**Background**

Surgeons who replace knee joints cut the bone to a plan, and a cut that is a degree out shortens the implant's life. A hospital equipment supplier needs an orthopedic joint replacement robot: a powered arm that guides an oscillating saw, with optical navigation that follows the leg and the blade. It is wheeled between theatres, and staff work close beside it. The maker is a small medical equipment works with its own machining and assembly. It builds 50 systems a year, so hardened steel moulds are ruled out.

**Goals**

- Carry 14 kg at the tool face, 800 mm from the shoulder, and return to a pose within 0.2 mm.
- Drive the saw at 12,000 strokes a minute.
- Hold the supplied stereo camera (590 mm long, 1.7 kg) level at 1.6 m or higher, so that it looks over the staff.
- Offer a monitor, and a shelf that bears 100 N.
- Hold the loaded arm when power is cut, and let staff free it by hand with no mains. Ride through two minutes without mains.

**Constraints**

- Each wheeled unit passes a 900 mm door with its wheels turned any way, and a 20 mm sill.
- In use, whatever carries the arm stands firm on floors up to 4 mm uneven. With the arm stretched and loaded it withstands 150 N at 1.5 m height from any side (IEC 60601-1).
- The whole system weighs at most 400 kg.
- Each unit takes 230 V, 10 A through an IEC 60320 C14 inlet.
- Tool face to ISO 9409-1-50-7-M6; monitor mount to VESA 100.
- The saw comes off for washing and steam sterilising, and is insulated from the arm. Everything else is wiped down, and no cable hangs on the arm.

**Design reasoning**

**What the brief asks of the structure**

Three cases size the machine:

- The arm level with 14 kg on its flange loads the shoulder.
- The same arm with a push of 150 N × 1.5 m = 225 N m loads the base.
- The saw reverses 400 times a second inside a housing that must bear steam.

**1. Two carts**

One cart would put the camera behind the arm, which then hides the blade, and would be one load of over 300 kg to push. I put the arm on one cart and the camera, monitor and computer on a second, which is parked where the view is clear. Ethernet joins them.

**2. Seven axes**

Six axes reach any blade pose, but leave the elbow only a few fixed places. A seventh lets it swing away from staff while the blade keeps its plane. Upper arm and forearm are 420 and 400 mm, and the hand adds 126, so the tool face reaches 946 mm from the shoulder.

**3. Hollow drives in three sizes**

Planetary gears would bring backlash to the blade. Each joint has a strain wave gear, a frameless motor, a crossed roller bearing, a brake and two encoders round a centre tube with a bore of 12 to 15 mm. The cables from joint to joint pass there.

With the circular spline as output, the ratio is one more than the gear's number. At 75 % efficiency:

| Axes | Motor torque × ratio × 0.75 | Rated | Peak | Brake |
|---|---|---|---|---|
| A1, A2 | 2.3 × 161 × 0.75 = 278 N m | 250 | 320 | 402 |
| A3, A4 | 1.25 × 161 × 0.75 = 151 | 130 | 176 | 242 |
| A5 | the same drive, 151 | 100 | 110 | 242 |
| A6, A7 | 0.35 × 121 × 0.75 = 32 | 30 | 40 | 73 |

At A2 the payload takes 14 × 9.81 × 0.946 = 130 N m. With the arm's own weight I estimate 236 N m, against a rating of 250. At A3 and A4 the payload takes 14 × 9.81 × 0.526 = 72 N m, at A6 17 N m. A2 turns at 85 degrees a second, which is 85 / 6 × 161 = 2,280 rpm of the motor's 2,400.

Each gear reacts on a steel disc with four thin spokes, whose gauges measure torque. On the large drive, 320 N m at 47 mm radius puts 1.7 kN on a spoke of 7 × 2.8 mm, or 87 MPa in shear.

**4. Cast links that open at the seams**

Milling curved hollow links from billet wastes most of the metal, and die casting needs steel dies. Sand-cast A356 with 4.5 mm walls suits 50 of each a year; only the ends, seats and holes are machined. The covers are printed in PA12.

At A1, A3 and A5 the link slides over a turned bell on the drive's output. Three 6 mm dowels carry torque and bending without play: at A1 the torque alone puts 320 N m / 75 mm / 3 = 1.4 kN on each, or 50 MPa. Eight M5 screws hold the joint, and a peelable steel band hides them.

**5. Standing on six feet**

Braked castors alone leave hardly any margin. Their trail of 40 mm can bring the contact in to 225 mm from the centreline. I estimate that the stretched arm moves the centre of mass 112 mm sideways, which leaves 113 mm; at 2.1 kN that rights 237 N m against 225.

Electric jacks therefore lift the arm cart 10 mm off its wheels. The castors occupy the corners, so four jacks stand at the chassis's sides, 210 mm out with 100 mm pads, about 14 mm clear of the castor pedals' sweep. Two more between the front castors move the forward tipping edge from x = 65 to x = 200 mm. Sideways the margin is 260 − 112 = 148 mm, or 311 N m.

The chassis is 15 mm steel plate, which keeps mass low down. On it stands a frame of 40 mm tube, with a 130 mm column under the arm.

**6. A saw that comes off whole**

A ring nut and a key hold the saw on its coupler, and the electrical plug mates blind. A phenolic insulator, four bushes and a ceramic pin keep it off the arm's earth, with 4 mm of creepage at the screws.

A crank of 1 mm throw drives a fork 18 mm from the blade's pivot, so the blade swings ±3.2 degrees and its tip, 80 mm out, ±4.4 mm. The crank has its own two bearings, so its side load stays off the motor. The blade is 1.8 mm thick, to cut without a slotted guide. That it keeps a cut within a degree isn't shown: 10 N across its tip bends it by 10 × 71.5² / (2 × 200,000 × 7.3) = 0.0175 rad, or 1 degree, and its chip slots raise that to about 1.25. The force in bone must be measured, and the blade thickened if need be. Four marker spheres stay on the saw, so that the camera finds the blade and washing does not upset the calibration. The leg's own marker arrays aren't in the model yet, and must be added.

**7. A camera that looks over shoulders**

A fixed mast would lock the view to the cart's place. A 400 mm boom on the mast carries a bought 600 mm spring arm. Raised 45 degrees, with the camera bar square to the arm, it holds the camera level at about 1.83 m. Stops end every swing, so the cable inside cannot be twisted off. For doors, boom and elbow fold to one side, with the camera bar along the spring arm, so that all of it stays within about 415 mm of the centreline.

**8. Power that fails safe**

The arm runs on 48 V behind a 20 A breaker. Logic has 24 V that no stop cuts, so position survives a stop. The brakes have a third rail, which the safety relay opens. A rescue battery, an axis selector and a held button release one brake at a time. The power supply draws 1,330 W at most, and the backup gives 1,600 W.

**Bought parts**

Gears, motors, brakes, bearings, encoders, castors, jacks, supplies, controller, computer, monitor, camera, spring arm, pedal and ramps.

**Making**

- Links, foot, handles and shelf riser: sand cast A356, with seats or holes finished afterwards.
- Drive housings, flanges and bells: turned 7075. Shafts and torque discs: 42CrMo4.
- Cart skins and shelf: ABS, thermoformed over simple tools and trimmed.
- Frames: S235 tube and plate, welded. Mast and boom: welded 6061.
- Rear panels and keyboard tray: laser-cut and bent DC01.
- Saw: turned and milled stainless steel and aluminium, under a printed PA12 pod.

**Assembly and service**

1. Build each drive on the bench and calibrate its torque sensor.
2. Fit jacks, castors, power units, skirt and frame to the chassis, then front shell, tray, handle and deck.
3. Bolt down the foot and build the arm outward, threading the cables joint by joint. The wrist comes ready wired.
4. Fit the link covers, plug the arm into the controller, then close the cart with its sides and rear panel.
5. Fit coupler, saw, markers, pod and blade.
6. Build the navigation cart up from its castors and ballast, with the camera last.

For service, the covers open the drive boards of A2 to A7, the bands open the roll joints, and the rear panel opens the electrics.

**Check against the brief**

- 14 kg at 800 mm: met by calculation, 14 × 9.81 × 0.8 + 106 = 216 of A2's 250 N m. The 236 at 946 mm is too near on an estimate: the arm must be weighed.
- 0.2 mm repeatability: to be tested.
- 12,000 strokes a minute: met by the motor's rating of 12,000 rpm, one stroke a turn; life of crank and bushes to be tested.
- Camera level at 1.6 m: met, 1.83 m with the bar square to the arm. In line with the arm it stays level only up to 20 degrees of lift, at 1.596 m, so it must be turned square.
- Shelf, 100 N: met; the bare plate sags about 3.5 mm at its front edge, at 100 × 355 / 1,930 = 18 MPa of its 240.
- Holding without power: met, 402 N m against 236. Hand release: the rescue battery frees one brake at a time; the push that then moves the arm against its gears is to be tested.
- Two minutes without mains: estimated at three, to be tested.
- 900 mm door: met, 795 mm with the castors turned outward, and about 810 mm for the navigation cart with its boom folded.
- 20 mm sill: met by calculation with ramps, and to be tested. The pads clear it at 30 mm, but without ramps a pair of 125 mm wheels needs about 1.4 kN of push to climb it from rest. Two rubber wedge ramps 20 mm high, 200 mm long and 800 mm wide must therefore come with the carts (they are still to be drawn), one for each side of the sill: on their slope of 1 in 10 the arm cart takes about 2.1 / 10 = 0.2 kN.
- 4 mm uneven floor: met by calculation, and to be tested. Were all four side jacks run to fixed end switches, one pad could hang 4 + 4 = 8 mm clear where two opposite corners stand 4 mm high. So only three run to theirs. The fourth, at the left rear, follows, and then the nose pair, each until its motor's current shows that it bears 300 N; they have 10 mm of stroke to spare. Meanwhile the cart stands on three feet: I estimate its centre of mass, with the arm parked, 180 mm behind the arm's axis, which is 65 mm ahead of the slanting line between the fourth jack's neighbours, or 65 × 420 / 668 = 41 mm square to it. The most that one jack then lifts is 2.1 / 2 = 1.05 kN, of its 1.2.
- Tipping: met by calculation on a flat floor, 311 N m at the weakest side against 225; 4 mm of slant takes off under 4 / 420 × 2.1 kN × 1 m = 20 N m; to be tested.
- 400 kg: met; 350 kg was planned, and the pieces add up to 379, or 383 with the ramps; with 17 kg to spare, both carts go on the scales before release.
- 230 V, 10 A: met, 1,500 W with the charger, or 6.5 A; the navigation cart's 1,000 VA is 4.3 A.
- Standard tool face, monitor mount and inlet: met, with seven M6 on a 50 mm circle, 100 × 100 mm and C14.
- Saw removable, no cable hanging on the arm: met.
- Steam sterilising and insulation: to be tested.
- Wiping down: not shown. Lip seals close the arm's seams, but the link covers need gaskets, then a spill test.

The side is the weak spot. The cart's narrow width sets it, and a hard stop near upright with full payload may lift the far pads for a moment. A stop button therefore first has the controller slow arm and saw under power, within 0.25 s, and at 0.3 s a timed relay cuts the 48 V and drops the brakes; if the arm moves when it should stand still, both happen at once. The controller also holds the tool face to 1 m/s. With the arm upright, the payload then carries 14 × 1 × 2.15 = 30 N m s about the floor, and I estimate as much again for the arm itself. Taken out in 0.25 s, that is 60 / 0.25 = 240 N m, against 311 at the weakest side. The price is that the tool runs on by up to 1 × 0.25 / 2 = 0.13 m. That hazard stays open: near patient and staff the controller needs a lower limit, still to be set. Should the controller fail to slow the arm, the brakes still stop it hard. How far the pads then lift has to be worked out, and the speed lowered if the cart could fall. Both kinds of stop are to be tested.

The navigation cart stands on its castors alone. With the boom stretched sideways it would right only about 115 × 9.81 × 0.225 − 49 = 205 N m, short of the 225 asked of the arm cart. Four plates of the chassis's 15 mm steel, 5 kg each, are therefore bolted to its floor as ballast, for 135 × 9.81 × 0.225 − 49 = 249 N m. Its stability is to be tested too.

design.py (build123d, millimetres) builds the pieces and their assembly, and ends with product, the parts list, where each made piece names the folder of its shop programs. Its other words: bodies: what moves as one, the first standing still; joins: how the copies of a body hold; joints: a tree, each at 0 in the pose drawn; couples: gears, screws, belts and cables; followers: pushed along until they touch; cables: drawn only; order: each copy with the way it comes from, and how far; show: about six seconds of the product at work; pushed: stays until it is moved on; carries: the load of its use; yearly: how many are made in a year; spec: the ratings, loads, sizes and flows of such a product; drives: what moves each axis; tools: tool points with their payload; tolerances: datums, sizes and fits that matter, by piece. Part 1 of 5:

FILE: design.py
"""Knee replacement robot: a seven-axis arm with an oscillating saw on one cart, and a navigation cart beside it."""

import math
from collections import namedtuple
from dataclasses import dataclass
from functools import cache

from build123d import *


# ---------------------------------------------------------------- the arm's skeleton
MOUNT_Z = 843
SHOULDER, UPPER_ARM, FOREARM, HAND = 360, 420, 400, 126
SEAM_1, SEAM_3, SEAM_5, SEAM_7 = 110, 204.5, 184.5, 84  # roll seams, from the mounting face or the pitch axis before
SEAM_6 = 54  # the wrist's seam, beside the centre line
SEAM_GAP = 1
POSE = (-8, 23.5, 0, 95.5, 0, -29, 0)  # from upright
RANGES = (170, 120, 170, 120, 170, 120, 175)
SPEEDS = (85, 85, 100, 75, 130, 135, 135)
PEAKS = (320, 320, 176, 176, 110, 40, 40)
RATED = (250, 250, 130, 130, 100, 30, 30)
CAST_WALL, COVER_WALL, BAND_T = 4.5, 2.5, 0.5

# A link is a bent tube from its collar to its pitch seam. X runs from the pitch axis to the collar, Z to the dome.
# Each row is one section: x, z of the throat; x, z of the back; half width; fullness (2 is an ellipse).
ROWS_1 = ((256, -83, 256, 83, 83, 2), (230, -83, 230, 83, 83, 2), (204, -83, 204, 83, 83, 2), (178, -78, 178, 86, 77, 2), (150, -64, 150, 93, 72, 2.1), (124, -36, 122, 102, 72, 2.3),
          (103, -3, 92, 110, 73, 2.4), (95, 5, 52, 116, 77, 2.4), (91, 6, 2, 117, 82, 2.3), (88, 5, -46, 104, 84, 2.2), (86, 3, -75, 73, 85, 2.1), (85, -1, -84, 34, 85, 2), (85, -6, -85, -6, 85, 2))
ROWS_2 = ((211, -68, 211, 68, 68, 2), (194, -68, 194, 70, 68, 2), (172, -65, 170, 79, 67, 2), (148, -57, 146, 91, 65, 2.2), (124, -38, 120, 102, 64, 2.3),
          (103, -3, 90, 110, 64, 2.4), (95, 5, 52, 116, 69, 2.4), (91, 6, 2, 117, 79, 2.3), (88, 5, -46, 104, 84, 2.2), (86, 3, -75, 73, 85, 2.1), (85, -1, -84, 34, 85, 2), (85, -6, -85, -6, 85, 2))
ROWS_3 = ((222, -68, 222, 68, 68, 2), (200, -68, 200, 68, 68, 2), (176, -68, 176, 70, 68, 2), (150, -65, 150, 77, 65, 2), (126, -52, 125, 86, 58, 2.1), (104, -28, 100, 95, 54, 2.2),
          (86, -2, 74, 102, 56, 2.3), (78, 5, 42, 107, 63, 2.3), (74, 6, 2, 108, 67, 2.3), (71, 5, -37, 96, 68, 2.2), (69, 3, -60, 68, 68, 2.1), (68, -1, -67, 32, 68, 2), (68, -6, -68, -6, 68, 2))
ROWS_4 = ((191, -68, 191, 68, 68, 2), (172, -68, 172, 70, 68, 2), (150, -64, 150, 77, 67, 2), (126, -55, 125, 86, 65, 2.1), (104, -34, 100, 95, 63, 2.2),
          (86, -2, 74, 102, 63, 2.3), (78, 5, 42, 107, 66, 2.3), (74, 6, 2, 108, 68, 2.3), (71, 5, -37, 96, 68, 2.2), (69, 3, -60, 68, 68, 2.1), (68, -1, -67, 32, 68, 2), (68, -6, -68, -6, 68, 2))
ROWS_5 = ((222, -68, 222, 68, 68, 2), (200, -68, 200, 68, 68, 2), (176, -68, 176, 72, 68, 2), (150, -66, 152, 81, 66, 2), (132, -46, 132, 89, 59, 2), (118, -6, 114, 95, 51, 2.1), (102, 32, 96, 100, 46, 2.3),
          (82, 53, 74, 103, 45, 2.5), (66, 58, 46, 105, 49, 2.6), (60, 59, 8, 105, 53, 2.6), (57, 58, -28, 100, 54, 2.4), (55, 56, -48, 86, 54, 2.2), (54, 53, -53, 67, 54, 2), (54, 48, -54, 48, 54, 2))
WRIST_EGG = ((-84, 0), (-78, 28), (-58, 53), (-15, 64), (35, 60), (SEAM_7 + 6, 51))  # along the flange axis, radius
WRIST_PAD = 104
COLLAR_GRIP, COLLAR_SCREW_AT, COLLAR_SCREWS = 24, 13, 8
COLLAR_PIN, COLLAR_PINS = (6, 12), (0, 135, 225)  # unevenly spaced, so that a link fits its bell one way only
CAST_STOCK, LID_STOCK, LEAD_IN = 2, 1.7, 0.6
CAST_LIP, LUG_W, LUG_H = 2.5, 11, 10  # the blunt lip of the opening under a cover, and the lugs for its screws
WEB_RELIEF = 0.5  # a web is cast this far under the cover's seat
COVER_LAND = 1  # a cover's rim ends square at this thickness, not in a feather edge
FOOT_FLANGE, FOOT_FLANGE_T, FOOT_BARREL, FOOT_ROOM, FOOT_CIRCLE, FOOT_DOWELS = 232, 22, 166, 150, 206, (20, 200)
SHROUD = ((250, 9), (218, 141))  # diameter, height over the mounting face
LIGHT_RING, LIGHT_RING_T = 298, 12
FOOT_COLLAR, MAST_COLLAR, COLLAR_BITE = (260, 6), (12, 2), 0.4  # rubber against spills: outside and thickness; width and thickness; what each gives
ISO_CIRCLE, ISO_RECESS, ISO_PILOT = 50, 31.5, 63  # tool flange ISO 9409-1-50-7-M6


# ---------------------------------------------------------------- the drives, in three sizes
@dataclass(frozen=True)
class Board:
    name: str
    d: float
    hole: float
    circle: float  # of its three spacers
    spacers: tuple  # their angles
    wire: float  # radius of the sockets for the motor, the brake and the torque sensor
    mouth: float  # radius at which the two bus sockets begin
    amps: float
    lead: float  # outside of a PTFE motor lead: 1 or 0.5 mm2
    bus: float  # width of the two 48 V cores that leave it: 2.5 or 1.5 mm2
    ways: int  # of the thin bus lead: logic, ground, CAN, the brakes' rail, and a release line for each axis from here on

    signal_y = property(lambda b: 7.4 + b.ways / 2)  # the middle of that lead's sockets


@dataclass(frozen=True)
class Drive:
    """Z is the axis. The output face is at Z = 0; levels are negative, toward the motor."""
    size: int  # of the strain wave gear
    ratio: int
    d: float
    bolts: tuple  # thread, circle, length into the link, length of the two that close the drive
    roller: float  # bore of the crossed roller bearing, whose section is 8 x 8
    clamp_t: float
    lip_t: float
    flange_t: float
    pilot: tuple  # diameter, height
    output_screws: tuple  # thread, circle, length
    web_t: float  # what is bolted to the output
    gear: tuple  # diameter, width of the circular spline, length, diameter of the cup
    spline_screws: tuple  # thread, circle, length, count
    cup_screws: tuple  # thread, circle, length, count
    boss_bore: float
    boss_t: float
    plate_t: float
    disc_t: float
    spokes: tuple  # of the torque disc: circle, length, width, thickness
    foot_t: float
    ball: tuple  # name, bore, outside, width, outside of the inner ring
    seal: tuple  # bore, outside, width
    seal_hub: float  # how far the seal stands behind the torque disc, where the cup's screws leave it no room inside them
    land: float  # of the motor shaft, under the rotor
    shaft_bore: float
    tube: float
    bush: float  # outside of the bush that carries the tube's rear end in the motor shaft
    motor: tuple  # diameter, length over the windings, stack, rotor diameter
    case_d: float
    case_screws: tuple  # thread, length
    brake: tuple  # diameter, length, N m
    back_t: float
    dowel: float
    board: Board

    roller_d = property(lambda s: s.roller + 2 * ROLLER)
    room = property(lambda s: s.gear[0] + 2)
    flat = property(lambda s: s.ball[1] / 2 + 0.2)  # on the motor shaft, for the wave generator and the brake's hub
    stepped = property(lambda s: s.gear[0] > s.roller + 10)  # the gear is wider than the bearing's lip
    boss_d = property(lambda s: s.cup_screws[1] + CAP_HEAD[s.cup_screws[0]])
    case_circle = property(lambda s: (s.case_d + s.motor[0]) / 2)
    z_brim = property(lambda s: -s.bolts[0] - 1.2)
    z_roller = property(lambda s: -s.clamp_t - ROLLER)
    z_flange = property(lambda s: s.z_roller - (s.lip_t + 3 if s.stepped else ROLLER_RELIEF))
    z_gear = property(lambda s: s.z_flange - s.flange_t)
    z_disc = property(lambda s: s.z_gear - s.gear[2])
    z_case = property(lambda s: s.z_disc - s.disc_t + 1)
    z_seal = property(lambda s: s.z_disc - s.disc_t - s.seal_hub)
    z_ledge = property(lambda s: s.z_case - s.foot_t)
    z_stator = property(lambda s: s.z_case - 2.5)
    z_rotor = property(lambda s: s.z_stator - (s.motor[1] - s.motor[2]) / 2)
    z_joint = property(lambda s: s.z_stator - s.motor[1] - 2)
    z_wall = property(lambda s: s.z_joint + 1 - s.brake[1])
    z_back = property(lambda s: s.z_wall - s.back_t)
    z_board = property(lambda s: s.z_back - SPACER)
    z_bus = property(lambda s: s.z_board - BOARD_T - 3)


ROLLER, SPACER, BOARD_T, SOCKET = 8, 7, 1.6, 7
ROLLER_SHOULDER, ROLLER_RELIEF = 3.5, 0.6  # flange and clamp ring bear on the inner ring alone, to this much over its bore
SPOKES, DISC_PILOT, MEMBRANE_T, SHIM_T, TUBE_LIP, TUBE_BUSH, RING_LIP = 4, 2, 0.5, 0.2, 1.5, 6, 0.8
LEAD_NOTCH, LEAD_GROOVE, LEAD_WINDOW = 14, (8, 1), 4  # the leads pass with their plugs on
SIGNAL_SOCKET, SIGNAL_Y, GAUGE_Y, BRAKE_Y, ENCODER_IN, CLIP = (4.3, 3), 10.9, 2.5, -4.5, 4.5, 2.5  # JST SH, side entry: depth and height; where they sit; a tie anchor's length
TOOL_SOCKET_CIRCLE, TOOL_SOCKET_T, TOOL_BOOT = 19, 2, 6  # the bus's last socket, on a small drive's output
HEAT_PAD = (-18, 18, -31, -19)  # the pad lies under the large board's bridge: x from, to; y from, to
BIG_BOARD, SMALL_BOARD = Board("80", 80, 20, 72, (25, 148, 270), 29.5, 16, 16, 1.9, 5, 12), Board("61", 61, 18, 53, (25, 123, 270), 20, 13.5, 4, 1.4, 4, 7)
LARGE = Drive(32, 160, d=134, bolts=(5, 124, 80, 70), roller=90, clamp_t=5, lip_t=4, flange_t=7, pilot=(40, 3), output_screws=(6, 74, 25), web_t=10,
              gear=(110, 14, 36, 82), spline_screws=(4, 100, 20, 12), cup_screws=(5, 45, 16, 15), boss_bore=34, boss_t=5, plate_t=3.5, disc_t=8, spokes=(94, 8, 7, 2.8), foot_t=7,
              ball=("6805", 25, 37, 7, 28.8), seal=(30, 37, 4), seal_hub=0, land=30, shaft_bore=18, tube=17, bush=19, motor=(85, 34, 23, 51), case_d=98, case_screws=(3, 30),
              brake=(64, 17.5, 2.5), back_t=8.5, dowel=4, board=BIG_BOARD)
MEDIUM = Drive(25, 160, d=106, bolts=(4, 98, 65, 55), roller=70, clamp_t=4, lip_t=3, flange_t=5.5, pilot=(32, 3), output_screws=(5, 56, 20), web_t=7,
               gear=(85, 11, 28, 64), spline_screws=(3, 78, 16, 16), cup_screws=(4, 34, 12, 14), boss_bore=26, boss_t=4, plate_t=2.5, disc_t=6, spokes=(74, 6, 6, 2.2), foot_t=6,
               ball=("6804", 20, 32, 7, 23.8), seal=(22, 28, 4), seal_hub=0, land=25, shaft_bore=16, tube=15, bush=17, motor=(69, 28, 18, 41), case_d=81, case_screws=(3, 25),
               brake=(52, 12.5, 1.5), back_t=8.5, dowel=4, board=BIG_BOARD)
SMALL = Drive(17, 120, d=82, bolts=(3, 75, 40, 35), roller=50, clamp_t=3.5, lip_t=2, flange_t=4.4, pilot=(24, 2), output_screws=(3, 40, 12), web_t=4,
              gear=(60, 6, 15, 43), spline_screws=(2.5, 54, 10, 12), cup_screws=(2.5, 24, 8, 15), boss_bore=19.5, boss_t=2.5, plate_t=2.5, disc_t=5, spokes=(52, 5, 4, 1.2), foot_t=4,
              ball=("6803", 17, 26, 5, 19.9), seal=(20, 26, 3), seal_hub=3.6, land=20, shaft_bore=14.5, tube=14, bush=15, motor=(50, 16.5, 10, 29), case_d=61, case_screws=(2.5, 20),
              brake=(39, 10, 0.6), back_t=6.5, dowel=3, board=SMALL_BOARD)

Joint = namedtuple("Joint", "name drive reach rim")  # reach: from the seam to the output face; rim: the links' diameter at the seam
A1, A2, A3, A4, A5, A6, A7 = JOINTS = (Joint("A1 base", LARGE, 52, 166), Joint("A2 shoulder", LARGE, 58, 170), Joint("A3 upper arm", MEDIUM, 58, 136), Joint("A4 elbow", MEDIUM, 50, 136),
                                       Joint("A5 forearm", MEDIUM, 58, 136), Joint("A6 wrist", SMALL, 23.5, 108), Joint("A7 flange", SMALL, 34, 104))
BAND_W = {LARGE: 47, MEDIUM: 32}

# host: the end that holds a drive's housing. lid: height of the cover's seat over the pitch axis, and its slope. lugs: the cover's screws, on that seat.
Link = namedtuple("Link", "rows length offset pitch roll host lid lugs")
LINKS = {1: Link(ROWS_1, SHOULDER - SEAM_1, 0, A2, A1, "pitch", (76, 8), ((25, 63), (25, -63), (126, 0))),
         2: Link(ROWS_2, SEAM_3, 0, A2, A3, "roll", (78, 7), ((25, 60), (25, -60), (118, 0))),
         3: Link(ROWS_3, UPPER_ARM - SEAM_3, 0, A4, A3, "pitch", (66, 9), ((22, 50), (22, -50), (106, 0))),
         4: Link(ROWS_4, SEAM_5, 0, A4, A5, "roll", (66, 9), ((22, 52), (22, -52), (106, 0))),
         5: Link(ROWS_5, FOREARM - SEAM_5, SEAM_6, A6, A5, None, (87, 6), ((34, 36), (34, -36), (78, 0)))}
WRIST_LID, WRIST_LUGS = -55, ((0, 44), (0, -44), (44, 0))

# ---------------------------------------------------------------- the saw, from the tool flange's face
INSULATOR_T, COUPLER_D, COUPLER_END, COUPLER_BORE, COUPLER_PITCH, NUT_D, SHANK_D, SHANK_END = 6, 70, 84, 63, 1.5, 78, 44, 214
COUPLER_FLOOR, BUSH_FLANGE, SOCKET_FLOOR, PLUG_END = 11.5, 4.5, 66, 94
SAW_AT, SAW_LEAN = 183, 15
POD_ROWS = ((272, 9, 272, 17, 4, 2), (268, 1, 268, 21, 11, 2), (250, -14, 250, 27, 21, 2.2), (220, -33, 220, 32, 29, 2.4), (190, -45, 190, 34, 33, 2.4), (162, -50, 162, 33, 33, 2.3),
            (138, -40, 138, 31, 31, 2.2), (118, -28, 118, 28, 27, 2), (104, -25, 104, 25, 25, 2))
POD_SCREWS = (128, 208)
POD_RELIEF = 15  # to this depth the left half's notch is open into the motor's bore, so that no knife edge stands between them
MOTOR_TUBE, MOTOR_SEAT, MOTOR_ROOM, TUBE_LOW, TUBE_STEP, TUBE_TOP = 38, 34, 31, -24, 12, 116  # along the saw's own axis
NOSE_D, NOSE_END, PIVOT_Z, CRANK_Z, THROW = 33, -68, -54, -36, 1  # the crank
BLADE_L, BLADE_W, BLADE_T, BLADE_KERF, BLADE_TEETH, BLADE_BEVEL, BLADE_X = 90, 20, 1.8, 2, 10, 60, 25  # stiff enough to cut without a slotted guide
# The marker array, by which the camera finds the blade, stands on the pod's far side. No two of its spheres' distances are alike
ARRAY_AT, ARRAY_SEAT, ARRAY_POST, ARRAY_T, ARRAY_PINS = 153, 19.5, (20, 40), 8, (13, (90, 240))
MARKER_D, MARKERS = 11.5, ((-12, 0), (52, 24), (105, 0), (90, -76))

# ---------------------------------------------------------------- the carts: X to the front, the origin under the arm
Cart = namedtuple("Cart", "name top slope castors studs")  # top: of the shells at X = 0
ARM_CART, NAV_CART = Cart("Arm cart", 783, 7, (175, -665), (-420, -130)), Cart("Navigation cart", 794, 2, (150, -520), (-300, 0))
NAV_PLACE, NAV_TURN = (1960, 610, 0), 187
TAIL, SEAM_X, NOSE, SILL, HALF, INNER = -550, 75, 190, 234, 240, 212
NOSE_FLAT, NOSE_TUCK, CORNER_R, EDGE_R, SHELL_T = 480, 32, 90, 30, 3.5
ARCH_HALF, ARCH_TOP, ARCH_R, ARCH_RISE = 152, 660, 100, 10  # the raised panel on the navigation cart's front
ARCH_LOW = 420
DECK_BACK, DECK_FRONT, DECK_H, PEDESTAL = -530, 174, 12, 280
HANDLE_BACK, CHEEK, HANDLE_DEPTH, HANDLE_WALL, PANEL_X, PANEL_T = -711, -455, 96, 4.5, -575, 1.5
CHASSIS_Z, CHASSIS_T, TRACK, SKIRT_LOW, SKIRT_TOP, LEG_R = 160, 15, 265, 156, 225, 60
CHASSIS_CHAMFER = 0.5
WHEEL_D, TRAIL = 125, 40
TUBE, TUBE_WALL, POST_X, POST_Y, RAIL_TOP, SHELF_RAIL, BAR_T = 40, 3, (50, -480), 160, 690, 440, 8
FLOOR = CHASSIS_Z + CHASSIS_T
STUD_D, SIDE_STUDS, FRONT_STUDS, FRONT_STUD_Y, CATCH_GAP = 25, (350, 610), (530, 670), 100, 5
BAR_BOLTS, JACKS, JACK_Y, JACK_BOLTS = (-425, -215, -5), (-505, 15), 210, 60  # the side jacks stand at the chassis's edge, just clear of the castors' swing
NOSE_JACK, JACK_PAD = (150, 90), 100  # x and y of the pair between the front castors, which bears the arm's forward reach; the pads' diameter
JACK_STROKE, JACK_MOTOR, JACK_PORTS = (-20, 30), (40, 110, 126), (-492, 58)  # from the floor; the motor's diameter, length and height; the leads' holes in the chassis
SKIRT_SCREWS = [(x, y) for x in (-528, 98) for y in (-120, 120)]
TRAY_X, TRAY_SCREWS, PANEL_SCREWS = -215, (-430, 0), (290, 630)
MAST_X, MAST, MAST_TOP, SHELF_TOP, SHELF_H, SHELF_X, RISER = -438, (120, 160, 4, 30), 1545, 1015, 42, (-535, 215), (-524, -210, 280)
MONITOR, MONITOR_Z, MONITOR_TURN = (553, 311, 44), 1402, 22
BOOM_Z, BOOM_L, BOOM_TUBE, BOOM_TURN, KNUCKLE, KNUCKLE_H, PIN_D, PIN_L = 1650, 400, 60, 149, 66, 115, 30, 50
BOOM_SWING, STOP_CIRCLE, STOP_PIN, BOOM_BUSH = 115, 51, 8, (34, 15)
SPRING_DROP, SPRING_SECTION, LIFT_X, LIFT_Z, CAMERA_END = 15, (56, 70), 80, -49, 72
SPRING_ARM, SPRING_SWING, CAMERA_L, CAMERA_DROP, CAMERA_TILT, CAMERA_PITCH = 600, 45, 590, 158, (SPRING_DROP - 70, SPRING_DROP + 20), 40
ELBOW_TURN, CAMERA_TURN = 20, -45  # of the spring arm from the boom's line, and of the camera's bar from the spring arm's
PAN_SWING, PAN_CIRCLE, PAN_PIN = 150, 22, 5  # the stop that keeps the camera's lead from being twisted off
KEY_TRAY, KEY_TRAY_Z, KEY_TRAY_T, KEY_TRAY_ARM = (45, 175, 205), 920, 2.5, (80, 5, 40)  # back, front, half width; its slanted arms' middles below and above, and their width
HOOK_X, HOOK_SCREWS = -15, (1125, 1165)

# ---------------------------------------------------------------- standard sizes
PITCH = {2: 0.4, 2.5: 0.45, 3: 0.5, 4: 0.7, 5: 0.8, 6: 1, 8: 1.25, 10: 1.5, 12: 1.75}
TAP_DRILL = {2: 1.6, 2.5: 2.05, 3: 2.5, 4: 3.3, 5: 4.2, 6: 5, 8: 6.8, 10: 8.5, 12: 10.2}
CLEARANCE = {2: 2.4, 2.5: 2.9, 3: 3.4, 4: 4.5, 5: 5.5, 6: 6.6, 8: 9, 10: 11, 12: 13.5}
CAP_HEAD = {2: 3.8, 2.5: 4.5, 3: 5.5, 4: 7, 5: 8.5, 6: 10, 8: 13, 10: 16}  # ISO 4762
BUTTON_HEAD = {3: 5.7, 4: 7.6, 5: 9.5, 6: 10.5}  # ISO 7380
KEY = {2: 1.5, 2.5: 2, 3: 2.5, 4: 3, 5: 4, 6: 5, 8: 6, 10: 8}
SLIP, EASY, PRESS, GLUE, FILM = 0.04, 0.1, 0.02, 0.05, 0.025
SNUG, NIP, LIP = 0.01, 0.15, 0.5  # the fit of a bearing and of the pilots that centre a gear; the gap that lets a cap clamp its ring; what a seal's lip gives
EDGE_BREAK = 0.3  # on cut edges that a hand meets, by chamfer mill, tumbler or brush
UP, DOWN = (0, 0, 1), (0, 0, -1)


# ---------------------------------------------------------------- sketches and holes
def ring(circle, count, start=0, z=0):
    """Points evenly spaced on a circle."""
    return around(circle, [start + 360 * k / count for k in range(count)], z)


def around(circle, angles, z=0):
    return [Vector(circle / 2 * math.cos(math.radians(a)), circle / 2 * math.sin(math.radians(a)), z) for a in angles]


def corners(outline):
    """(diameter, z) or (diameter, z, chamfer) to (radius, z), with the chamfers cut."""
    points, out = [Vector(p[0] / 2, p[1]) for p in outline], []
    for k, p in enumerate(outline):
        ends = [points[k] + (q - points[k]).normalized() * p[2] for q in (points[k - 1], points[(k + 1) % len(points)])] if len(p) > 2 else [points[k]]
        out += [(round(q.X, 4), round(q.Y, 4)) for q in ends]
    return [p for k, p in enumerate(out) if p != out[k - 1]]


def half(outline, frame=Location()):
    """The half section of a turned shape."""
    return Face(Wire.make_polygon([(frame * Pos(r, 0, z)).position for r, z in corners(outline)]))


def spun(outline, frame=Location()):
    """A turned body about the Z axis of a frame."""
    return Solid.revolve(half(outline), 360, Axis.Z).moved(frame)


def sleeve(bore, outside, low, high):
    return [(bore, low), (outside, low), (outside, high), (bore, high)]


def block(x0, x1, y0, y1, z0, z1):
    return Solid.make_box(x1 - x0, y1 - y0, z1 - z0, Plane((x0, y0, z0)))


def rounded(points, plane=Plane.XY):
    """A face through corners (u, v) or (u, v, radius)."""
    flat, stops = [Vector(p[0], p[1]) for p in points], []
    for k, p in enumerate(points):
        here = flat[k]
        if len(p) < 3 or not p[2]:
            stops.append([here])
            continue
        a, b = (flat[k - 1] - here).normalized(), (flat[(k + 1) % len(flat)] - here).normalized()
        angle = math.acos(a.dot(b)) / 2
        leg = p[2] / math.tan(angle)
        stops.append([here + a * leg, here + (a + b).normalized() * (p[2] / math.sin(angle) - p[2]), here + b * leg])
    edges = []
    for k, stop in enumerate(stops):
        edges += [Edge.make_three_point_arc(*stop)] if len(stop) > 1 else []
        if (stop[-1] - stops[(k + 1) % len(stops)][0]).length > 1e-6:
            edges.append(Edge.make_line(stop[-1], stops[(k + 1) % len(stops)][0]))
    return Face(Wire(edges)).moved(plane.location)


def shrunk(points, by):
    """Anticlockwise corners (u, v, radius), moved inward."""
    out = []
    for k, p in enumerate(points):
        here = Vector(p[0], p[1])
        a, b = (here - Vector(*points[k - 1][:2])).normalized(), (Vector(*points[(k + 1) % len(points)][:2]) - here).normalized()
        here += Vector(-a.Y - b.Y, a.X + b.X) * (by / (1 + a.dot(b)))
        out.append((here.X, here.Y, p[2] - math.copysign(1, a.cross(b).Z) * by if len(p) > 2 and p[2] else 0))
    return out


def oblong(u0, u1, v0, v1, radius=0):
    return [(u0, v0, radius), (u1, v0, radius), (u1, v1, radius), (u0, v1, radius)]


def spot(frame, point):
    return (frame * Pos(point)).position


def way(frame, direction):
    return spot(frame, direction) - frame.position


# A hole enters at "at", against "out". kind: clear, tap or ream. sink: diameter and depth of a counterbore, or the diameter of a countersink and None.
Bore = namedtuple("Bore", "kind at out d depth through sink")


def plain(points, out, d, depth, sink=None, through=True):
    return [Bore("clear", Vector(p), Vector(out), d, depth, through, sink) for p in points]


def clear(points, out, thread, depth, sink=None):
    return plain(points, out, CLEARANCE[thread], depth, sink)


def tapped(points, out, thread, depth, through=False):
    return [Bore("tap", Vector(p), Vector(out), thread, depth, through, None) for p in points]


def reamed(points, out, d, depth, through=False):
    return [Bore("ream", Vector(p), Vector(out), d, depth, through, None) for p in points]


def riveted(points, out, wall):
    """For countersunk M6 rivet nuts, where a wall is too thin for a thread."""
    return plain(points, out, 9, wall, (10.2, None))


def moved(holes, frame):
    return [h._replace(at=spot(frame, h.at), out=way(frame, h.out)) for h in holes]


def steps(hole):
    """Drill diameter, depth of its full diameter, and depth of the finished diameter."""
    if hole.kind == "tap":
        done = hole.depth + 2 * PITCH[hole.d] * hole.through
        return TAP_DRILL[hole.d], done + 2 * PITCH[hole.d], done
    done = hole.depth + 0.3 * hole.through
    return (round(hole.d - 0.2, 1), done + 0.6, done) if hole.kind == "ream" else (hole.d, done, done)


def drill(holes):
    """Cuts the holes out of the part that is being built."""
    bits = []
    for hole in holes:
        core, deep, done = steps(hole)
        wide, sunk = hole.sink or (hole.d, 0)
        mouth = [(wide + 0.4, 0.2), (hole.d, (hole.d - wide) / 2)] if sunk is None else [(wide, 0.2), (wide, -sunk), (hole.d, -sunk)] if sunk else [(wide, 0.2)]
        bits.append(spun([(0, 0.2), *mouth, (hole.d, -done), (core, -done), (core, -deep), (0, -deep - 0.3 * core)], Plane(hole.at, z_dir=hole.out).location * Rot(0, 0, 37)))
    add(bits, mode=Mode.SUBTRACT, clean=False)


def break_edges(builder, thick):
    """Breaks the cut edges of the sheet that is being built, on both sides; its round holes are covered by what sits in them."""
    cut = [f for f in builder.faces() if any(abs(e.length - thick) < 0.001 for e in f.edges())]
    sides = {e for f in builder.faces() if f not in cut for e in f.edges()}
    chamfer([e for f in cut for e in f.edges() if e in sides and not e.is_closed], EDGE_BREAK)


def noted(builder, **features):
    """The finished part, with the feature lists that its programs are written from."""
    part = builder.part
    part.features = features
    return part


def thread(d, start, end, male=False, pitch=None):
    return {"male": male, "d": d, "pitch": pitch or PITCH[d], "from": list(start), "to": list(end)}


def threads(holes):
    return [thread(h.d, h.at, h.at - h.out * h.depth) for h in holes if h.kind == "tap"]


# ---------------------------------------------------------------- standard parts
def make_screw(d, length):
    with BuildPart() as part:
        revolve(half([(0, -length), (d, -length, min(0.12 * d, 0.6)), (d, 0), (CAP_HEAD[d], 0), (CAP_HEAD[d], d, 0.08 * d), (0, d)]))
        with BuildSketch(Plane.XY.offset(d)):
            RegularPolygon(KEY[d] / 2, 6, major_radius=False)
        extrude(amount=-0.55 * d, mode=Mode.SUBTRACT)
    return part.part


def make_button_screw(d, length):
    head = BUTTON_HEAD[d]
    with BuildPart() as part:
        revolve(half([(0, -length), (d, -length, min(0.12 * d, 0.6)), (d, 0), (head, 0), (head, 0.08 * d), (0.9 * head, 0.22 * d), (0.45 * head, 0.55 * d), (0, 0.55 * d)]))
        with BuildSketch(Plane.XY.offset(0.55 * d)):
            RegularPolygon({3: 2, 4: 2.5, 5: 3, 6: 4}[d] / 2, 6, major_radius=False)
        extrude(amount=-0.33 * d, mode=Mode.SUBTRACT)
    return part.part


def make_countersunk_screw(d, length):
    with BuildPart() as part:
        revolve(half([(0, -length), (d, -length, 0.12 * d), (d, -0.62 * d), (2.24 * d, 0), (0, 0)]))
        with BuildSketch():
            RegularPolygon(0.3 * d, 6, major_radius=False)
        extrude(amount=-0.38 * d, mode=Mode.SUBTRACT)
    return part.part


def make_dowel(d, length):
    with BuildPart() as part:
        revolve(half([(0, 0), (d, 0, 0.1 * d), (d, length, 0.1 * d), (0, length)]))
    return part.part


def make_pull_dowel(d, length):
    with BuildPart() as part:
        revolve(half([(0, 0), (d, 0, 0.1 * d), (d, length, 0.05 * d), (TAP_DRILL[4], length), (TAP_DRILL[4], length / 2), (0, length / 2)]))
    return part.part


def make_ring(bore, outside, low, high):
    """Bearing rings, seals, spacers, inserts and washers."""
    with BuildPart() as part:
        revolve(half(sleeve(bore, outside, low, high)))
    return part.part


def make_hex_spacer(length):
    """M6, a stud below and a tapped hole above."""
    with BuildPart() as part:
        with BuildSketch():
            RegularPolygon(5, 6, major_radius=False)
        extrude(amount=length)
        revolve(half(sleeve(0, 6, -12, 0)))
        revolve(half(sleeve(0, 6, length - 14, length)), mode=Mode.SUBTRACT)
    return part.part


def make_rivet_nut():
    with BuildPart() as part:  # without the bulge that setting raises behind the wall
        revolve(half([(7, 0), (10.2, 0), (9, -0.6), (9, -13, 0.4), (6, -13), (6, -5), (7, -5)]))
    return part.part


def make_ball_stud():
    with BuildPart() as part:
        revolve(half([(0, 14), (6, 14, 0.6), (6, 0), (5.6, 0), (5.6, -9.5), (7, -10.5), (7, -12.5), (4, -15.5), (0, -15.5)]))
        with BuildSketch():
            RegularPolygon(5, 6, major_radius=False)
        extrude(amount=-3.5)
    return part.part


def make_plain_bush(bore, outside, length):
    with BuildPart() as part:
        revolve(half([(*p, 0.3) for p in sleeve(bore, outside, 0, length)]))
    return part.part


def make_set_screw(d, length):
    with BuildPart() as part:
        revolve(half([(0, -length), (d, -length, 0.1 * d), (d, 0), (0, 0)]))
        with BuildSketch():
            RegularPolygon(d / 4, 6, major_radius=False)
        extrude(amount=-0.39 * length, mode=Mode.SUBTRACT)
    return part.part


# ---------------------------------------------------------------- sculpted bodies
def half_section(x0, z0, x1, z1, half, n):
    """One side of a full oval that spans from (x0, z0) to (x1, z1)."""
    middle, reach, points = Vector((x0 + x1) / 2, 0, (z0 + z1) / 2), Vector((x0 - x1) / 2, 0, (z0 - z1) / 2), []
    for k in range(11):
        c, s = math.cos(k * math.pi / 10), math.sin(k * math.pi / 10)
        swell = (abs(c) ** n + abs(s) ** n) ** (-1 / n)
        points.append(middle + reach * (c * swell) + Vector(0, half * s * swell, 0))
    across = Vector(0, half * math.pi / 10, 0)
    return Edge.make_spline(points, [across, -across], parameters=list(range(11)), scale=False)


def inset(rows, wall):
    """The rows of the room inside a wall; it runs a little past both ends."""
    out = []
    for k, row in enumerate(rows):
        before, after, moved = rows[max(k - 1, 0)], rows[min(k + 1, len(rows) - 1)], []
        past = (k == len(rows) - 1) - (k == 0)
        for i, side in ((0, 1), (2, -1)):
            way = Vector(after[i] - before[i], after[i + 1] - before[i + 1]).normalized()
            moved += [row[i] + side * wall * way.Y + past * way.X, row[i + 1] - side * wall * way.X + past * way.Y]
        out.append((*moved, row[4] - wall, row[5]))
    return out


def doubled(rows):
    """A row between each two, on curves that never overshoot."""
    steps = [[v - u for u, v in zip(a, b)] for a, b in zip(rows, rows[1:])]
    slopes = [steps[0], *([2 * p * q / (p + q) if p * q > 0 else 0 for p, q in zip(a, b)] for a, b in zip(steps, steps[1:])), steps[-1]]
    out = [rows[0]]
    for k in range(len(steps)):
        out += [tuple((a + b) / 2 + (p - q) / 8 for a, b, p, q in zip(rows[k], rows[k + 1], slopes[k], slopes[k + 1])), rows[k + 1]]
    return out


@cache
def skin(rows, wall=0):
    """The smooth body through the rows, or the room inside its wall."""
    rows = inset(doubled(rows), wall) if wall else doubled(rows)
    sides = [[half_section(*row[:4], way * row[4], row[5]) for row in rows] for way in (1, -1)]
    flanks = [Shell.make_loft([Wire([edge]) for edge in side]).face() for side in sides]
    ends = [Face(Wire([sides[0][k], sides[1][k]])) for k in (0, -1)]
    return Solid(Shell(flanks + ends))


# ---------------------------------------------------------------- a drive's own pieces
def bolt_spots(s, z):
    """Eight bolts into the link, and two that keep the drive shut."""
    return ring(s.bolts[1], 8, 22.5, z) + ring(s.bolts[1], 2, 90, z)


def output_spots(s, z):
    return ring(s.output_screws[1], 8, 22.5, z)


def output_dowel(s, z):
    return around(s.output_screws[1] - 3, [180], z)


def ledge_dowel(s, z):
    return around(s.bolts[1], [0], z)


def cup_spots(s, z):
    return ring(s.cup_screws[1], s.cup_screws[3], 0, z)


def brake_spots(s, z):
    return around(s.brake[0] - 6, (60, 240, 300), z)


def head_spots(s, z):
    return [Vector(x, s.ball[1] / 2 + 11, z) for x in (-8, -1)]


def tool_socket_spots(z):
    return ring(TOOL_SOCKET_CIRCLE, 2, 0, z)


def make_bearing_cap(s):
    hat, low = s.bolts[1] - CAP_HEAD[s.bolts[0]] - 0.6, s.z_roller - 2 + NIP
    outline = [(s.roller + 10.5, -1), (hat, -1, 0.4), (hat, s.z_brim), (s.d, s.z_brim, 0.6), (s.d, low), (s.roller_d, low, 0.4), (s.roller_d, -s.clamp_t), (s.roller + 10.5, -s.clamp_t)]
    holes = clear(bolt_spots(s, s.z_brim), UP, s.bolts[0], s.z_brim - low)
    with BuildPart() as part:
        revolve(half(outline))
        drill(holes)
    return noted(part, outline=outline, holes=holes)


def make_gear_housing(s):
    high, low = s.z_roller - 2, s.z_disc - DISC_PILOT
    outline = [(s.roller + 10.5, s.z_roller), (s.roller_d - SNUG, s.z_roller, 0.4), (s.roller_d - SNUG, high), (s.d - EASY, high), (s.d - EASY, low), (s.room, low, 0.3), (s.room, high - s.lip_t),
               (s.roller + 10.5, high - s.lip_t)]
    holes = clear(bolt_spots(s, high), UP, s.bolts[0], high - low)
    with BuildPart() as part:
        revolve(half(outline))
        drill(holes)
    return noted(part, outline=outline, holes=holes)


def spline_pilot(s):
    return s.spline_screws[1] - s.spline_screws[0] - 4


def make_output_flange(s):
    rim, seat, top = s.gear[0] if s.stepped else s.roller + 8.6, s.z_gear + 1.5 + s.ball[3], -s.clamp_t - NIP
    shoulder = [(s.roller + ROLLER_SHOULDER, z) for z in (s.z_roller, s.z_flange)]
    outline = [(s.tube - 2, s.pilot[1], 0.5), (s.pilot[0] - SLIP, s.pilot[1], 0.5), (s.pilot[0] - SLIP, top), (s.roller, top, 0.5), (s.roller, s.z_roller), *shoulder,
               (rim, s.z_flange), (rim, s.z_gear), (spline_pilot(s), s.z_gear, 0.3), (spline_pilot(s), s.z_gear + 1.5), (s.ball[2] - SNUG, s.z_gear + 1.5, 0.3), (s.ball[2] - SNUG, seat),
               (s.ball[2] - 3, seat), (s.ball[2] - 3, seat + 1), (s.tube - PRESS, seat + 1, 0.3), (s.tube - PRESS, s.pilot[1] - TUBE_LIP), (s.tube - 2, s.pilot[1] - TUBE_LIP)]
    holes = (tapped(output_spots(s, top), UP, s.output_screws[0], s.output_screws[2] - s.web_t - s.clamp_t + 1.5) + tapped(ring(s.output_screws[1], 2, 90, top), UP, 2, 5.5)
             + reamed(output_dowel(s, top), UP, s.dowel - PRESS, 5) + tapped(ring(s.spline_screws[1], s.spline_screws[3], 0, s.z_gear), DOWN, s.spline_screws[0], s.flange_t, True)
             + tapped(tool_socket_spots(s.pilot[1]) if s is SMALL else [], UP, 2, 4.7))
    with BuildPart() as part:
        revolve(half(outline))
        drill(holes)
    return noted(part, outline=outline, holes=holes)


def make_clamp_ring(s):
    outline = [(s.pilot[0], 0), (s.roller + ROLLER_SHOULDER + 2, 0, 0.4), (s.roller + ROLLER_SHOULDER + 2, -s.clamp_t, 1), (s.pilot[0], -s.clamp_t, 0.5)]
    holes = (clear(output_spots(s, 0), UP, s.output_screws[0], s.clamp_t) + clear(ring(s.output_screws[1], 2, 90), UP, 2, s.clamp_t, (4.4, s.clamp_t - 1.3))
             + plain(output_dowel(s, 0), UP, s.dowel + 0.4, s.clamp_t))
    with BuildPart() as part:
        revolve(half(outline))
        drill(holes)
    return noted(part, outline=outline, holes=holes)


def make_flexspline_plate(s):
    """No wider than the cup's boss, so that the diaphragm is free to warp."""
    low = s.z_disc + s.boss_t
    outline = [(s.boss_bore, low + s.plate_t), (s.boss_d, low + s.plate_t), (s.boss_d, low, 0.3), (s.boss_bore, low)]
    holes = clear(cup_spots(s, low + s.plate_t), UP, s.cup_screws[0], s.plate_t)
    with BuildPart() as part:
        revolve(half(outline))
        drill(holes)
    return noted(part, outline=outline, holes=holes)


def spoke_windows(s):
    """The kidney slots between the torque disc's spokes, a little narrower than the groove in whose floor they lie."""
    circle, slot, wide = s.spokes[0], s.spokes[1] - 0.6, s.spokes[2]
    reach = 180 / SPOKES - math.degrees(math.asin((slot + wide) / circle))
    with BuildSketch(mode=Mode.PRIVATE) as windows:
        for k in range(SPOKES):
            SlotArc(Edge.make_three_point_arc(*around(circle, [360 * k / SPOKES + a for a in (-reach, 0, reach)])), slot)
    return windows.faces()


def make_torque_disc(s):
    """Four thin spokes carry all of the cup's torque, in shear: their gauges read about 600 microstrain at its peak."""
    low, high, pilot, floor, (circle, slot, _, thick) = s.z_disc - s.disc_t, s.z_disc - DISC_PILOT, s.room - SNUG, s.z_seal + s.seal[2], s.spokes
    if s.seal_hub:  # a rim centres the cup's boss from outside
        front = [(s.boss_bore, floor), (s.boss_bore, s.z_disc), (s.boss_d + SNUG, s.z_disc), (s.boss_d + SNUG, s.z_disc + 1.2, 0.2), (s.boss_d + 3, s.z_disc + 1.2), (s.boss_d + 3, s.z_disc)]
        back = [(s.seal[1] + 3, low), (s.seal[1] + 3, s.z_seal)]
        holes = tapped(cup_spots(s, s.z_disc), UP, s.cup_screws[0], s.cup_screws[2] - s.boss_t - s.plate_t + 0.7)
    else:
        front, back = [(s.seal[0] + 1, floor), (s.seal[0] + 1, s.z_disc + DISC_PILOT), (s.boss_bore - SNUG, s.z_disc + DISC_PILOT, 0.3), (s.boss_bore - SNUG, s.z_disc)], []
        holes = tapped(cup_spots(s, s.z_disc), UP, s.cup_screws[0], s.disc_t, True)
    outline = [*front, (pilot, s.z_disc, 0.3), (pilot, high), (s.d - EASY, high), (s.d - EASY, s.z_case), (pilot, s.z_case), (pilot, low, 0.3), *back, (s.seal[1], s.z_seal, 0.3), (s.seal[1], floor)]
    holes += clear(bolt_spots(s, high), UP, s.bolts[0], high - s.z_case)
    with BuildPart() as part:
        revolve(half(outline))
        revolve(half(sleeve(circle - slot, circle + slot, low + thick, s.z_disc)), mode=Mode.SUBTRACT)
        with BuildSketch(Plane.XY.offset(low)):
            add(spoke_windows(s))
        extrude(amount=thick, mode=Mode.SUBTRACT)
        drill(holes)
    return noted(part, outline=outline, holes=holes)


def make_grease_membrane(s):
    """Bonded over the torque disc's slots, it keeps the grease in the gear and carries no torque."""
    r = s.room / 2 - 0.4
    return make_plate(oblong(-r, r, -r, r, r), MEMBRANE_T, [], [(0, 0, s.spokes[0] - s.spokes[1] - 6)])


def lead_window(s):
    """Through the motor housing's foot. The rim outside it is unbroken, and its faces take flange sealant."""
    wide, deep = LEAD_GROOVE
    return oblong(deep - s.case_d / 2 - LEAD_WINDOW, deep - s.case_d / 2, -wide / 2, wide / 2, 1.6)


def make_motor_housing(s):
    outline = [(s.room, s.z_case, 0.3), (s.d - EASY, s.z_case), (s.d - EASY, s.z_ledge, 0.6), (s.case_d, s.z_ledge), (s.case_d, s.z_joint), (s.motor[0] - 2, s.z_joint, 0.3),
               (s.motor[0] - 2, s.z_joint + 2), (s.motor[0] + GLUE, s.z_joint + 2), (s.motor[0] + GLUE, s.z_case - 2, 0.5), (s.room, s.z_case - 2)]
    spots = bolt_spots(s, s.z_case)
    holes = (clear(spots[:8], UP, s.bolts[0], s.foot_t) + tapped(spots[8:], UP, s.bolts[0], s.foot_t, True) + reamed(ledge_dowel(s, s.z_case), UP, s.dowel + 0.03, s.foot_t, True)
             + tapped(ring(s.case_circle, 4, 45, s.z_joint), DOWN, s.case_screws[0], 6))
    wide, deep = LEAD_GROOVE  # the torque sensor's lead runs outside, away from the windings
    with BuildPart() as part:
        revolve(half(outline))
        extrude(rounded(lead_window(s), Plane.XY.offset(s.z_case)), s.foot_t + wide / 2 + 0.5, dir=DOWN, mode=Mode.SUBTRACT)
        extrude(rounded(oblong(-wide / 2, wide / 2, s.z_joint - wide, s.z_ledge - 0.2, wide / 2), Plane.YZ.offset(deep - s.case_d / 2)), 2 * deep, dir=(-1, 0, 0), mode=Mode.SUBTRACT)
        drill(holes)
    return noted(part, outline=outline, holes=holes)


def notch_ends(s):
    """The centres of the round ends of the brake housing's two notches."""
    return ring(2 * s.board.wire + LEAD_NOTCH, 2, 0, s.z_back)


def make_brake_housing(s):
    seat = s.z_wall - s.ball[3] - SHIM_T
    outline = [(s.motor[0] - 5, s.z_joint + 1.5), (s.motor[0] - 2 - SLIP, s.z_joint + 1.5, 0.3), (s.motor[0] - 2 - SLIP, s.z_joint), (s.case_d, s.z_joint), (s.case_d, s.z_back, 0.3),
               (s.ball[2] - 3, s.z_back), (s.ball[2] - 3, seat), (s.ball[2] - SNUG, seat), (s.ball[2] - SNUG, s.z_wall, 0.3), (s.motor[0] - 5, s.z_wall)]
    holes = (clear(ring(s.case_circle, 4, 45, s.z_back), DOWN, s.case_screws[0], s.z_joint - s.z_back) + clear(brake_spots(s, s.z_back), DOWN, 2, s.back_t, (4.4, s.back_t - 3))
             + tapped(around(s.board.circle, s.board.spacers, s.z_back), DOWN, 2.5, 4.2) + tapped(head_spots(s, s.z_back), DOWN, 2, 4))
    with BuildPart() as part:
        revolve(half(outline))
        with BuildSketch(Plane.XY.offset(s.z_back)):
            for end in notch_ends(s):
                SlotCenterPoint((2 * end.X, 0), (end.X, 0), LEAD_NOTCH)
        extrude(amount=-s.z_back, mode=Mode.SUBTRACT)
        drill(holes)
    return noted(part, outline=outline, holes=holes)


def make_motor_shaft(s, stock=0):
    """The front flat's end stops the wave generator, and the land's end the brake's hub. With stock, the seal's track is as before grinding."""
    d, hub, front, wave, rotor_end = s.ball[1] + SNUG, s.ball[1] + 2, s.z_gear + 1.5, s.z_gear - 0.5 - s.gear[1], s.z_rotor - s.motor[2]
    flats = (wave, front), (s.z_wall, rotor_end)
    track, collar = (s.z_seal + s.seal[2] - 0.3, s.z_rotor + 0.8) if s.seal_hub else (wave, s.z_rotor + 1.5)  # where the seal's track begins and ends
    track_d = s.seal[0] + 2 * stock
    rise = [(hub, front, 0.3), (hub, track), (track_d, track, 0.5 + stock)] if s.seal[0] > hub else [(track_d, front, 0.3 + stock)]
    neck = (hub - 1, track + 0.1, wave - 0.5)  # room for the screws of the smallest cup
    outline = [(s.shaft_bore, front + s.ball[3]), (d, front + s.ball[3], 0.3), (d, front), *rise, (track_d, collar), (s.land + 3, collar),
               (s.land + 3, s.z_rotor), (s.land, s.z_rotor), (s.land, rotor_end, 0.2), (hub, rotor_end), (hub, s.z_wall, 0.3), (d, s.z_wall), (d, s.z_back - 3, 0.3),
               (s.bush, s.z_back - 3, 0.3), (s.bush, s.z_back - 3 + TUBE_BUSH), (s.shaft_bore, s.z_back - 3 + TUBE_BUSH)]
    with BuildPart() as part:
        revolve(half(outline))
        if s.seal_hub:
            revolve(half(sleeve(neck[0], hub + 1, *neck[1:])), mode=Mode.SUBTRACT)
        add([block(-hub, hub, s.flat, hub, *span) for span in flats], mode=Mode.SUBTRACT)
    return noted(part, outline=outline, flats=flats, neck=neck, track=(collar, rise[-1][1]))


def make_centre_tube(s, stock=0):
    """With stock, as it is before grinding."""
    high, low, d = s.pilot[1] - TUBE_LIP, s.z_back - 6 + RING_LIP, s.tube + 2 * stock
    outline = [(s.tube - 2, high), (d, high, 0.3 + stock), (d, low, 0.3 + stock), (s.tube - 2, low)]
    with BuildPart() as part:
        revolve(half(outline))
    return noted(part, outline=outline)


def make_drive_board(b):
    with BuildPart() as part:
        with BuildSketch():
            Circle(b.d / 2)
            Circle(b.hole / 2, mode=Mode.SUBTRACT)
            with Locations([(p.X, -p.Y) for p in around(b.circle, b.spacers)]):
                Circle(1.35, mode=Mode.SUBTRACT)
        extrude(amount=BOARD_T)
    return part.part


# ---------------------------------------------------------------- a drive's bought parts
def make_circular_spline(s):
    low, bore = s.z_gear - s.gear[1], s.gear[3] + 0.1
    with BuildPart() as part:
        revolve(half([(bore, s.z_gear + 1.2), (spline_pilot(s) - SNUG, s.z_gear + 1.2, 0.3), (spline_pilot(s) - SNUG, s.z_gear), (s.gear[0], s.z_gear), (s.gear[0], low), (bore, low)]))
        drill(clear(ring(s.spline_screws[1], s.spline_screws[3], 0, low), DOWN, s.spline_screws[0], s.gear[1]))
    return part.part


def make_flexspline(s):
    cup, boss, high = s.gear[3], s.boss_d, s.z_disc + s.boss_t
    with BuildPart() as part:
        revolve(half([(s.boss_bore, high), (cup - 1.2, high), (cup - 1.2, s.z_gear - 0.3), (cup, s.z_gear - 0.3), (cup, high - 0.6), (boss, high - 0.6), (boss, s.z_disc, 0.3), (s.boss_bore, s.z_disc, 0.4)]))
        drill(clear(cup_spots(s, high), UP, s.cup_screws[0], s.boss_t))
    return part.part


def hub_flat(s, low, high):
    """What makes a hub's bore a D."""
    return spun(sleeve(0, s.ball[1] + 4, low, high)) & block(-20, 20, s.flat + GLUE / 2, 20, low, high)

def make_wave_generator(s):
    high, low, cam = s.z_gear - 0.5, s.z_gear - 0.5 - s.gear[1], s.gear[3] - 1.3
    with BuildPart() as part:
        revolve(half([(s.ball[1] + 2 + FILM, high), (cam, high), (cam, low), (s.ball[1] + 2 + FILM, low, 0.2)]))
        add(hub_flat(s, low, high))
        revolve(half(sleeve(s.ball[1] + 8, 0.72 * cam, high - 0.6 * s.gear[1], high)), mode=Mode.SUBTRACT)
    return part.part


def make_stator(s):
    d, bore, low = s.motor[0], s.motor[3] + 1, s.z_joint + 2
    with BuildPart() as part:
        revolve(half([(bore + 2, s.z_stator), (d - 3, s.z_stator), (d - 3, s.z_rotor), (d, s.z_rotor), (d, low, 0.4), (bore + 2, low), (bore + 2, s.z_rotor - s.motor[2]), (bore, s.z_rotor - s.motor[2]),
                      (bore, s.z_rotor), (bore + 2, s.z_rotor)]))
    return part.part


def make_rotor(s):
    with BuildPart() as part:
        revolve(half([(s.land + GLUE, s.z_rotor, 0.4), (s.motor[3], s.z_rotor), (s.motor[3], s.z_rotor - s.motor[2]), (s.land + GLUE, s.z_rotor - s.motor[2])]))
    return part.part


def brake_holes(s):
    return tapped(brake_spots(s, s.z_wall), DOWN, 2, 3.7)


def make_brake(s):
    """Magnet, springs, armature and pressure plate, as they stand when it is released."""
    d, bore, high = s.brake[0], s.ball[1] + 7, s.z_joint + 1
    with BuildPart() as part:
        revolve(half([(bore, high), (d, high), (d, s.z_wall), (bore, s.z_wall), (bore, high - 3.7), (d - 5, high - 3.7), (d - 5, high - 1.5), (bore, high - 1.5)]))
        drill(brake_holes(s))
    return part.part


def brake_spline(s, play=0):
    with BuildSketch(mode=Mode.PRIVATE) as spline:
        Circle(s.ball[1] / 2 + 2.3 + play)
        with PolarLocations(s.ball[1] / 2 + 2.3, 12, 15):
            Rectangle(1.6 + 2 * play, 2.5 + 2 * play)
    return spline.face()


def make_brake_hub(s):
    low, high = s.z_joint - 4, s.z_rotor - s.motor[2]
    with BuildPart() as part:
        with BuildSketch(Plane.XY.offset(low)):
            add(brake_spline(s))
        extrude(amount=high - low)
        drill(plain([(0, 0, high)], UP, s.ball[1] + 2 + GLUE, high - low, (s.ball[1] + 2.4, None)))
        add(hub_flat(s, low, high))
    return part.part


def make_brake_disc(s):
    """It slides on the hub's splines, so that the armature presses it on to the pressure plate and both faces brake."""
    with BuildPart() as part:
        with BuildSketch(Plane.XY.offset(s.z_joint - 2.6)):
            Circle(s.brake[0] / 2 - 3)
            add(brake_spline(s, FILM), mode=Mode.SUBTRACT)
        extrude(amount=2)
    return part.part


def make_encoder_head(s):
    """A horseshoe that reads both rings at two opposite places, which cancels their run-out."""
    with BuildPart() as part:
        revolve(half(sleeve(s.ball[1] + 10, s.ball[1] + 16, s.z_back - 6, s.z_back), Rot(0, 0, -10)), revolution_arc=200)
        add(block(-11, 2.5, s.ball[1] / 2 + 6, s.ball[1] / 2 + 14, s.z_back - 6, s.z_back))
        drill(clear(head_spots(s, s.z_back - 6), DOWN, 2, 6, (4.4, 3)))
    return part.part


def make_socket(deep, wide, high):
    """A board socket with its keyed plug."""
    with BuildPart() as part:
        Box(deep, wide, high, align=(Align.CENTER, Align.CENTER, Align.MIN))
        with Locations((0, wide / 2, high)):
            Box(deep, 2, 2, mode=Mode.SUBTRACT)
    return part.part


def make_signal_socket(ways):
    return make_socket(SIGNAL_SOCKET[0], ways + 2, SIGNAL_SOCKET[1])


def make_tie_anchor():
    """With the tie that binds both bus leads to it, so that their twist never reaches a plug."""
    with BuildPart() as part:
        extrude(rounded([(-7, 0), (SIGNAL_Y + 2.3, 0), (SIGNAL_Y + 2.3, 3.9, 1), (2, 7, 3), (-4, 7, 3), (-4, 1), (-7, 1)], Plane.YZ), CLIP / 2, both=True)
        for eye in (oblong(-2.7, 2.7, -2, 5.8, 2), oblong(SIGNAL_Y - 1.5, SIGNAL_Y + 1.5, -2, 3, 1)):
            extrude(rounded(eye, Plane.YZ), CLIP, both=True, mode=Mode.SUBTRACT)
    return part.part


def make_tube_bush(s):
    return make_ring(s.tube + SLIP, s.bush + SLIP, s.z_back - 3, s.z_back - 3 + TUBE_BUSH)


def make_roller_bearing_inner_ring(s):
    return make_ring(s.roller, s.roller + 8.8, s.z_roller, -s.clamp_t)


def make_roller_bearing_outer_ring(s):
    return make_ring(s.roller + 8.86, s.roller_d, s.z_roller, -s.clamp_t)


def make_ball_inner(s):
    return make_ring(s.ball[1], s.ball[4], 0, s.ball[3])


def make_ball_outer(s):
    return make_ring(s.ball[4] + 0.1, s.ball[2], 0, s.ball[3])


def make_strain_gauge_bridge(s):
    """A pair of shear gauges under each spoke, on the disc's dry side. They face the earthed housing, outside the end windings."""
    with BuildPart() as part:
        with BuildSketch(Plane.XY.offset(s.z_disc - s.disc_t)):
            Circle(s.room / 2 - 0.5)
            Circle((s.spokes[0] - s.spokes[1]) / 2 + 1, mode=Mode.SUBTRACT)
            add(spoke_windows(s), mode=Mode.SUBTRACT)
        extrude(amount=0.3, dir=DOWN)
    return part.part


def make_bearing_shim(s):
    high = s.z_wall - s.ball[3]
    return make_ring(s.ball[2] - 4, s.ball[2] - 0.5, high - SHIM_T, high)


def make_lip_seal(shaft, outside, low, high):
    heel = (shaft + outside) / 2
    with BuildPart() as part:
        revolve(half([*sleeve(heel, outside, low, high), (shaft - LIP, (low + high) / 2)]))
    return part.part


def make_shaft_seal(s):
    return make_lip_seal(s.seal[0], s.seal[1] + 0.2, s.z_seal, s.z_seal + s.seal[2])


def make_thermal_pad():
    with BuildPart() as part:
        extrude(rounded(oblong(*HEAT_PAD, 2), Plane.XY.offset(-1)), SPACER + 1)  # the board squeezes it by 1
    return part.part


def make_seam_seal(s):
    return make_lip_seal(s.d, s.d + 3.3, 0, 3)


def make_motor_encoder_ring(s):
    return make_ring(s.ball[1] + GLUE, s.ball[1] + 9, s.z_back - 3, s.z_back - 0.5)


def make_output_encoder_ring(s):
    """Its hub stops on the tube's end, and rounds that edge for the leads."""
    low, outside = s.z_back - 6, s.ball[1] + 9
    with BuildPart() as part:
        revolve(half([(s.tube - 2, low, 0.5), (outside, low), (outside, low + 2.5), (s.tube + FILM, low + 2.5), (s.tube + FILM, low + RING_LIP), (s.tube - 2, low + RING_LIP)]))
    return part.part


# ---------------------------------------------------------------- the arm's castings
# An end of a link, in the coordinates of its drive. kind: "host" holds the drive's housing, "web" is bolted to its output, "collar" slides over its bell.
End = namedtuple("End", "kind joint frame")


def link_ends(n):
    """The pitch end and the roll end."""
    if n == 6:
        return End("host", A6, Plane((0, 0, SEAM_6 + A6.reach), (0, 1, 0), UP).location), End("host", A7, Plane((SEAM_7 + A7.reach, 0, 0), (0, 1, 0), (1, 0, 0)).location)
    k = LINKS[n]
    pitch = End("host", k.pitch, Plane((0, 0, -k.pitch.reach), (-1, 0, 0), DOWN).location) if k.host == "pitch" else End("web", k.pitch, Pos(0, 0, k.offset + k.pitch.reach))
    roll = End("host", k.roll, Plane((k.length + k.roll.reach, 0, 0), DOWN, (1, 0, 0)).location) if k.host == "roll" else End("collar", k.roll, Plane((k.length - k.roll.reach, 0, 0), UP, (-1, 0, 0)).location)
    return pitch, roll


FOOT_END = End("host", A1, Pos(0, 0, SEAM_1 + A1.reach))


def end_sizes(end):
    """Level of the face, which way it looks, and the bores behind it as (diameter, level of the floor)."""
    s, seam = end.joint.drive, -end.joint.reach
    if end.kind == "host":
        return seam - SEAM_GAP / 2, 1, [(s.d, s.z_ledge), (s.case_d + 3, s.z_ledge - 2 * s.bolts[0] - (s is not SMALL))]
    if end.kind == "web":
        return seam + SEAM_GAP / 2, -1, [(s.d + 3, 0)]
    return seam + SEAM_GAP / 2, -1, [(s.d + 16, seam + SEAM_GAP / 2 + COLLAR_GRIP), (s.d + 11, seam + BAND_W[s] + 2)]


def end_ring(end):
    """The solid rings and webs that the casting keeps at this end."""
    face, looks, bores = end_sizes(end)
    wide = end.joint.rim - 5
    if end.kind == "web":
        return [spun(sleeve(0, wide, face - 10, face + 9), end.frame), block(-100, bores[0][0] / 2 + 2, -100, 100, -CAST_STOCK, end.joint.drive.web_t + CAST_STOCK).moved(end.frame)]
    wide += 30 * (end.joint in (A1, A3, A5, A7))
    return [spun(sleeve(0, wide, face + 10 * looks, bores[-1][1]), end.frame)]


def screw_seat(s):
    return s.output_screws[1] + CAP_HEAD[s.output_screws[0]] + 4


def end_cut(end):
    """What the mill takes away at this end."""
    s, (face, looks, bores) = end.joint.drive, end_sizes(end)
    outline = [(0, face + 12 * looks), (end.joint.rim + 6, face + 12 * looks), (end.joint.rim + 6, face)]
    if end.kind == "collar":
        outline[2:] = [(end.joint.rim + 6, face + BAND_W[s]), (end.joint.rim - 2, face + BAND_W[s]), (end.joint.rim - 2, face)]
    outline += [(bores[0][0], face, LEAD_IN), bores[0]]
    if end.kind == "web":
        seat = screw_seat(s)
        outline += [(s.pilot[0], 0), (s.pilot[0], s.web_t), (seat, s.web_t), (seat, s.web_t + CAST_STOCK + 1), (0, s.web_t + CAST_STOCK + 1)]
    else:
        outline += [(bores[1][0], bores[0][1]), (bores[1][0], bores[1][1] - looks), (0, bores[1][1] - looks)]
    return spun(outline, end.frame * Rot(0, 0, 11))


def collar_spots(joint, d):
    """The radial screws of a roll joint: where each enters a diameter, and from where."""
    level = -joint.reach + COLLAR_SCREW_AT
    return list(zip(ring(d, COLLAR_SCREWS, 22.5, level), ring(2, COLLAR_SCREWS, 22.5)))


def collar_pins(joint, d):
    """The same for the three dowels, which carry the joint's torque and bending without play."""
    return list(zip(around(d, COLLAR_PINS, COLLAR_SCREW_AT - joint.reach), around(2, COLLAR_PINS)))
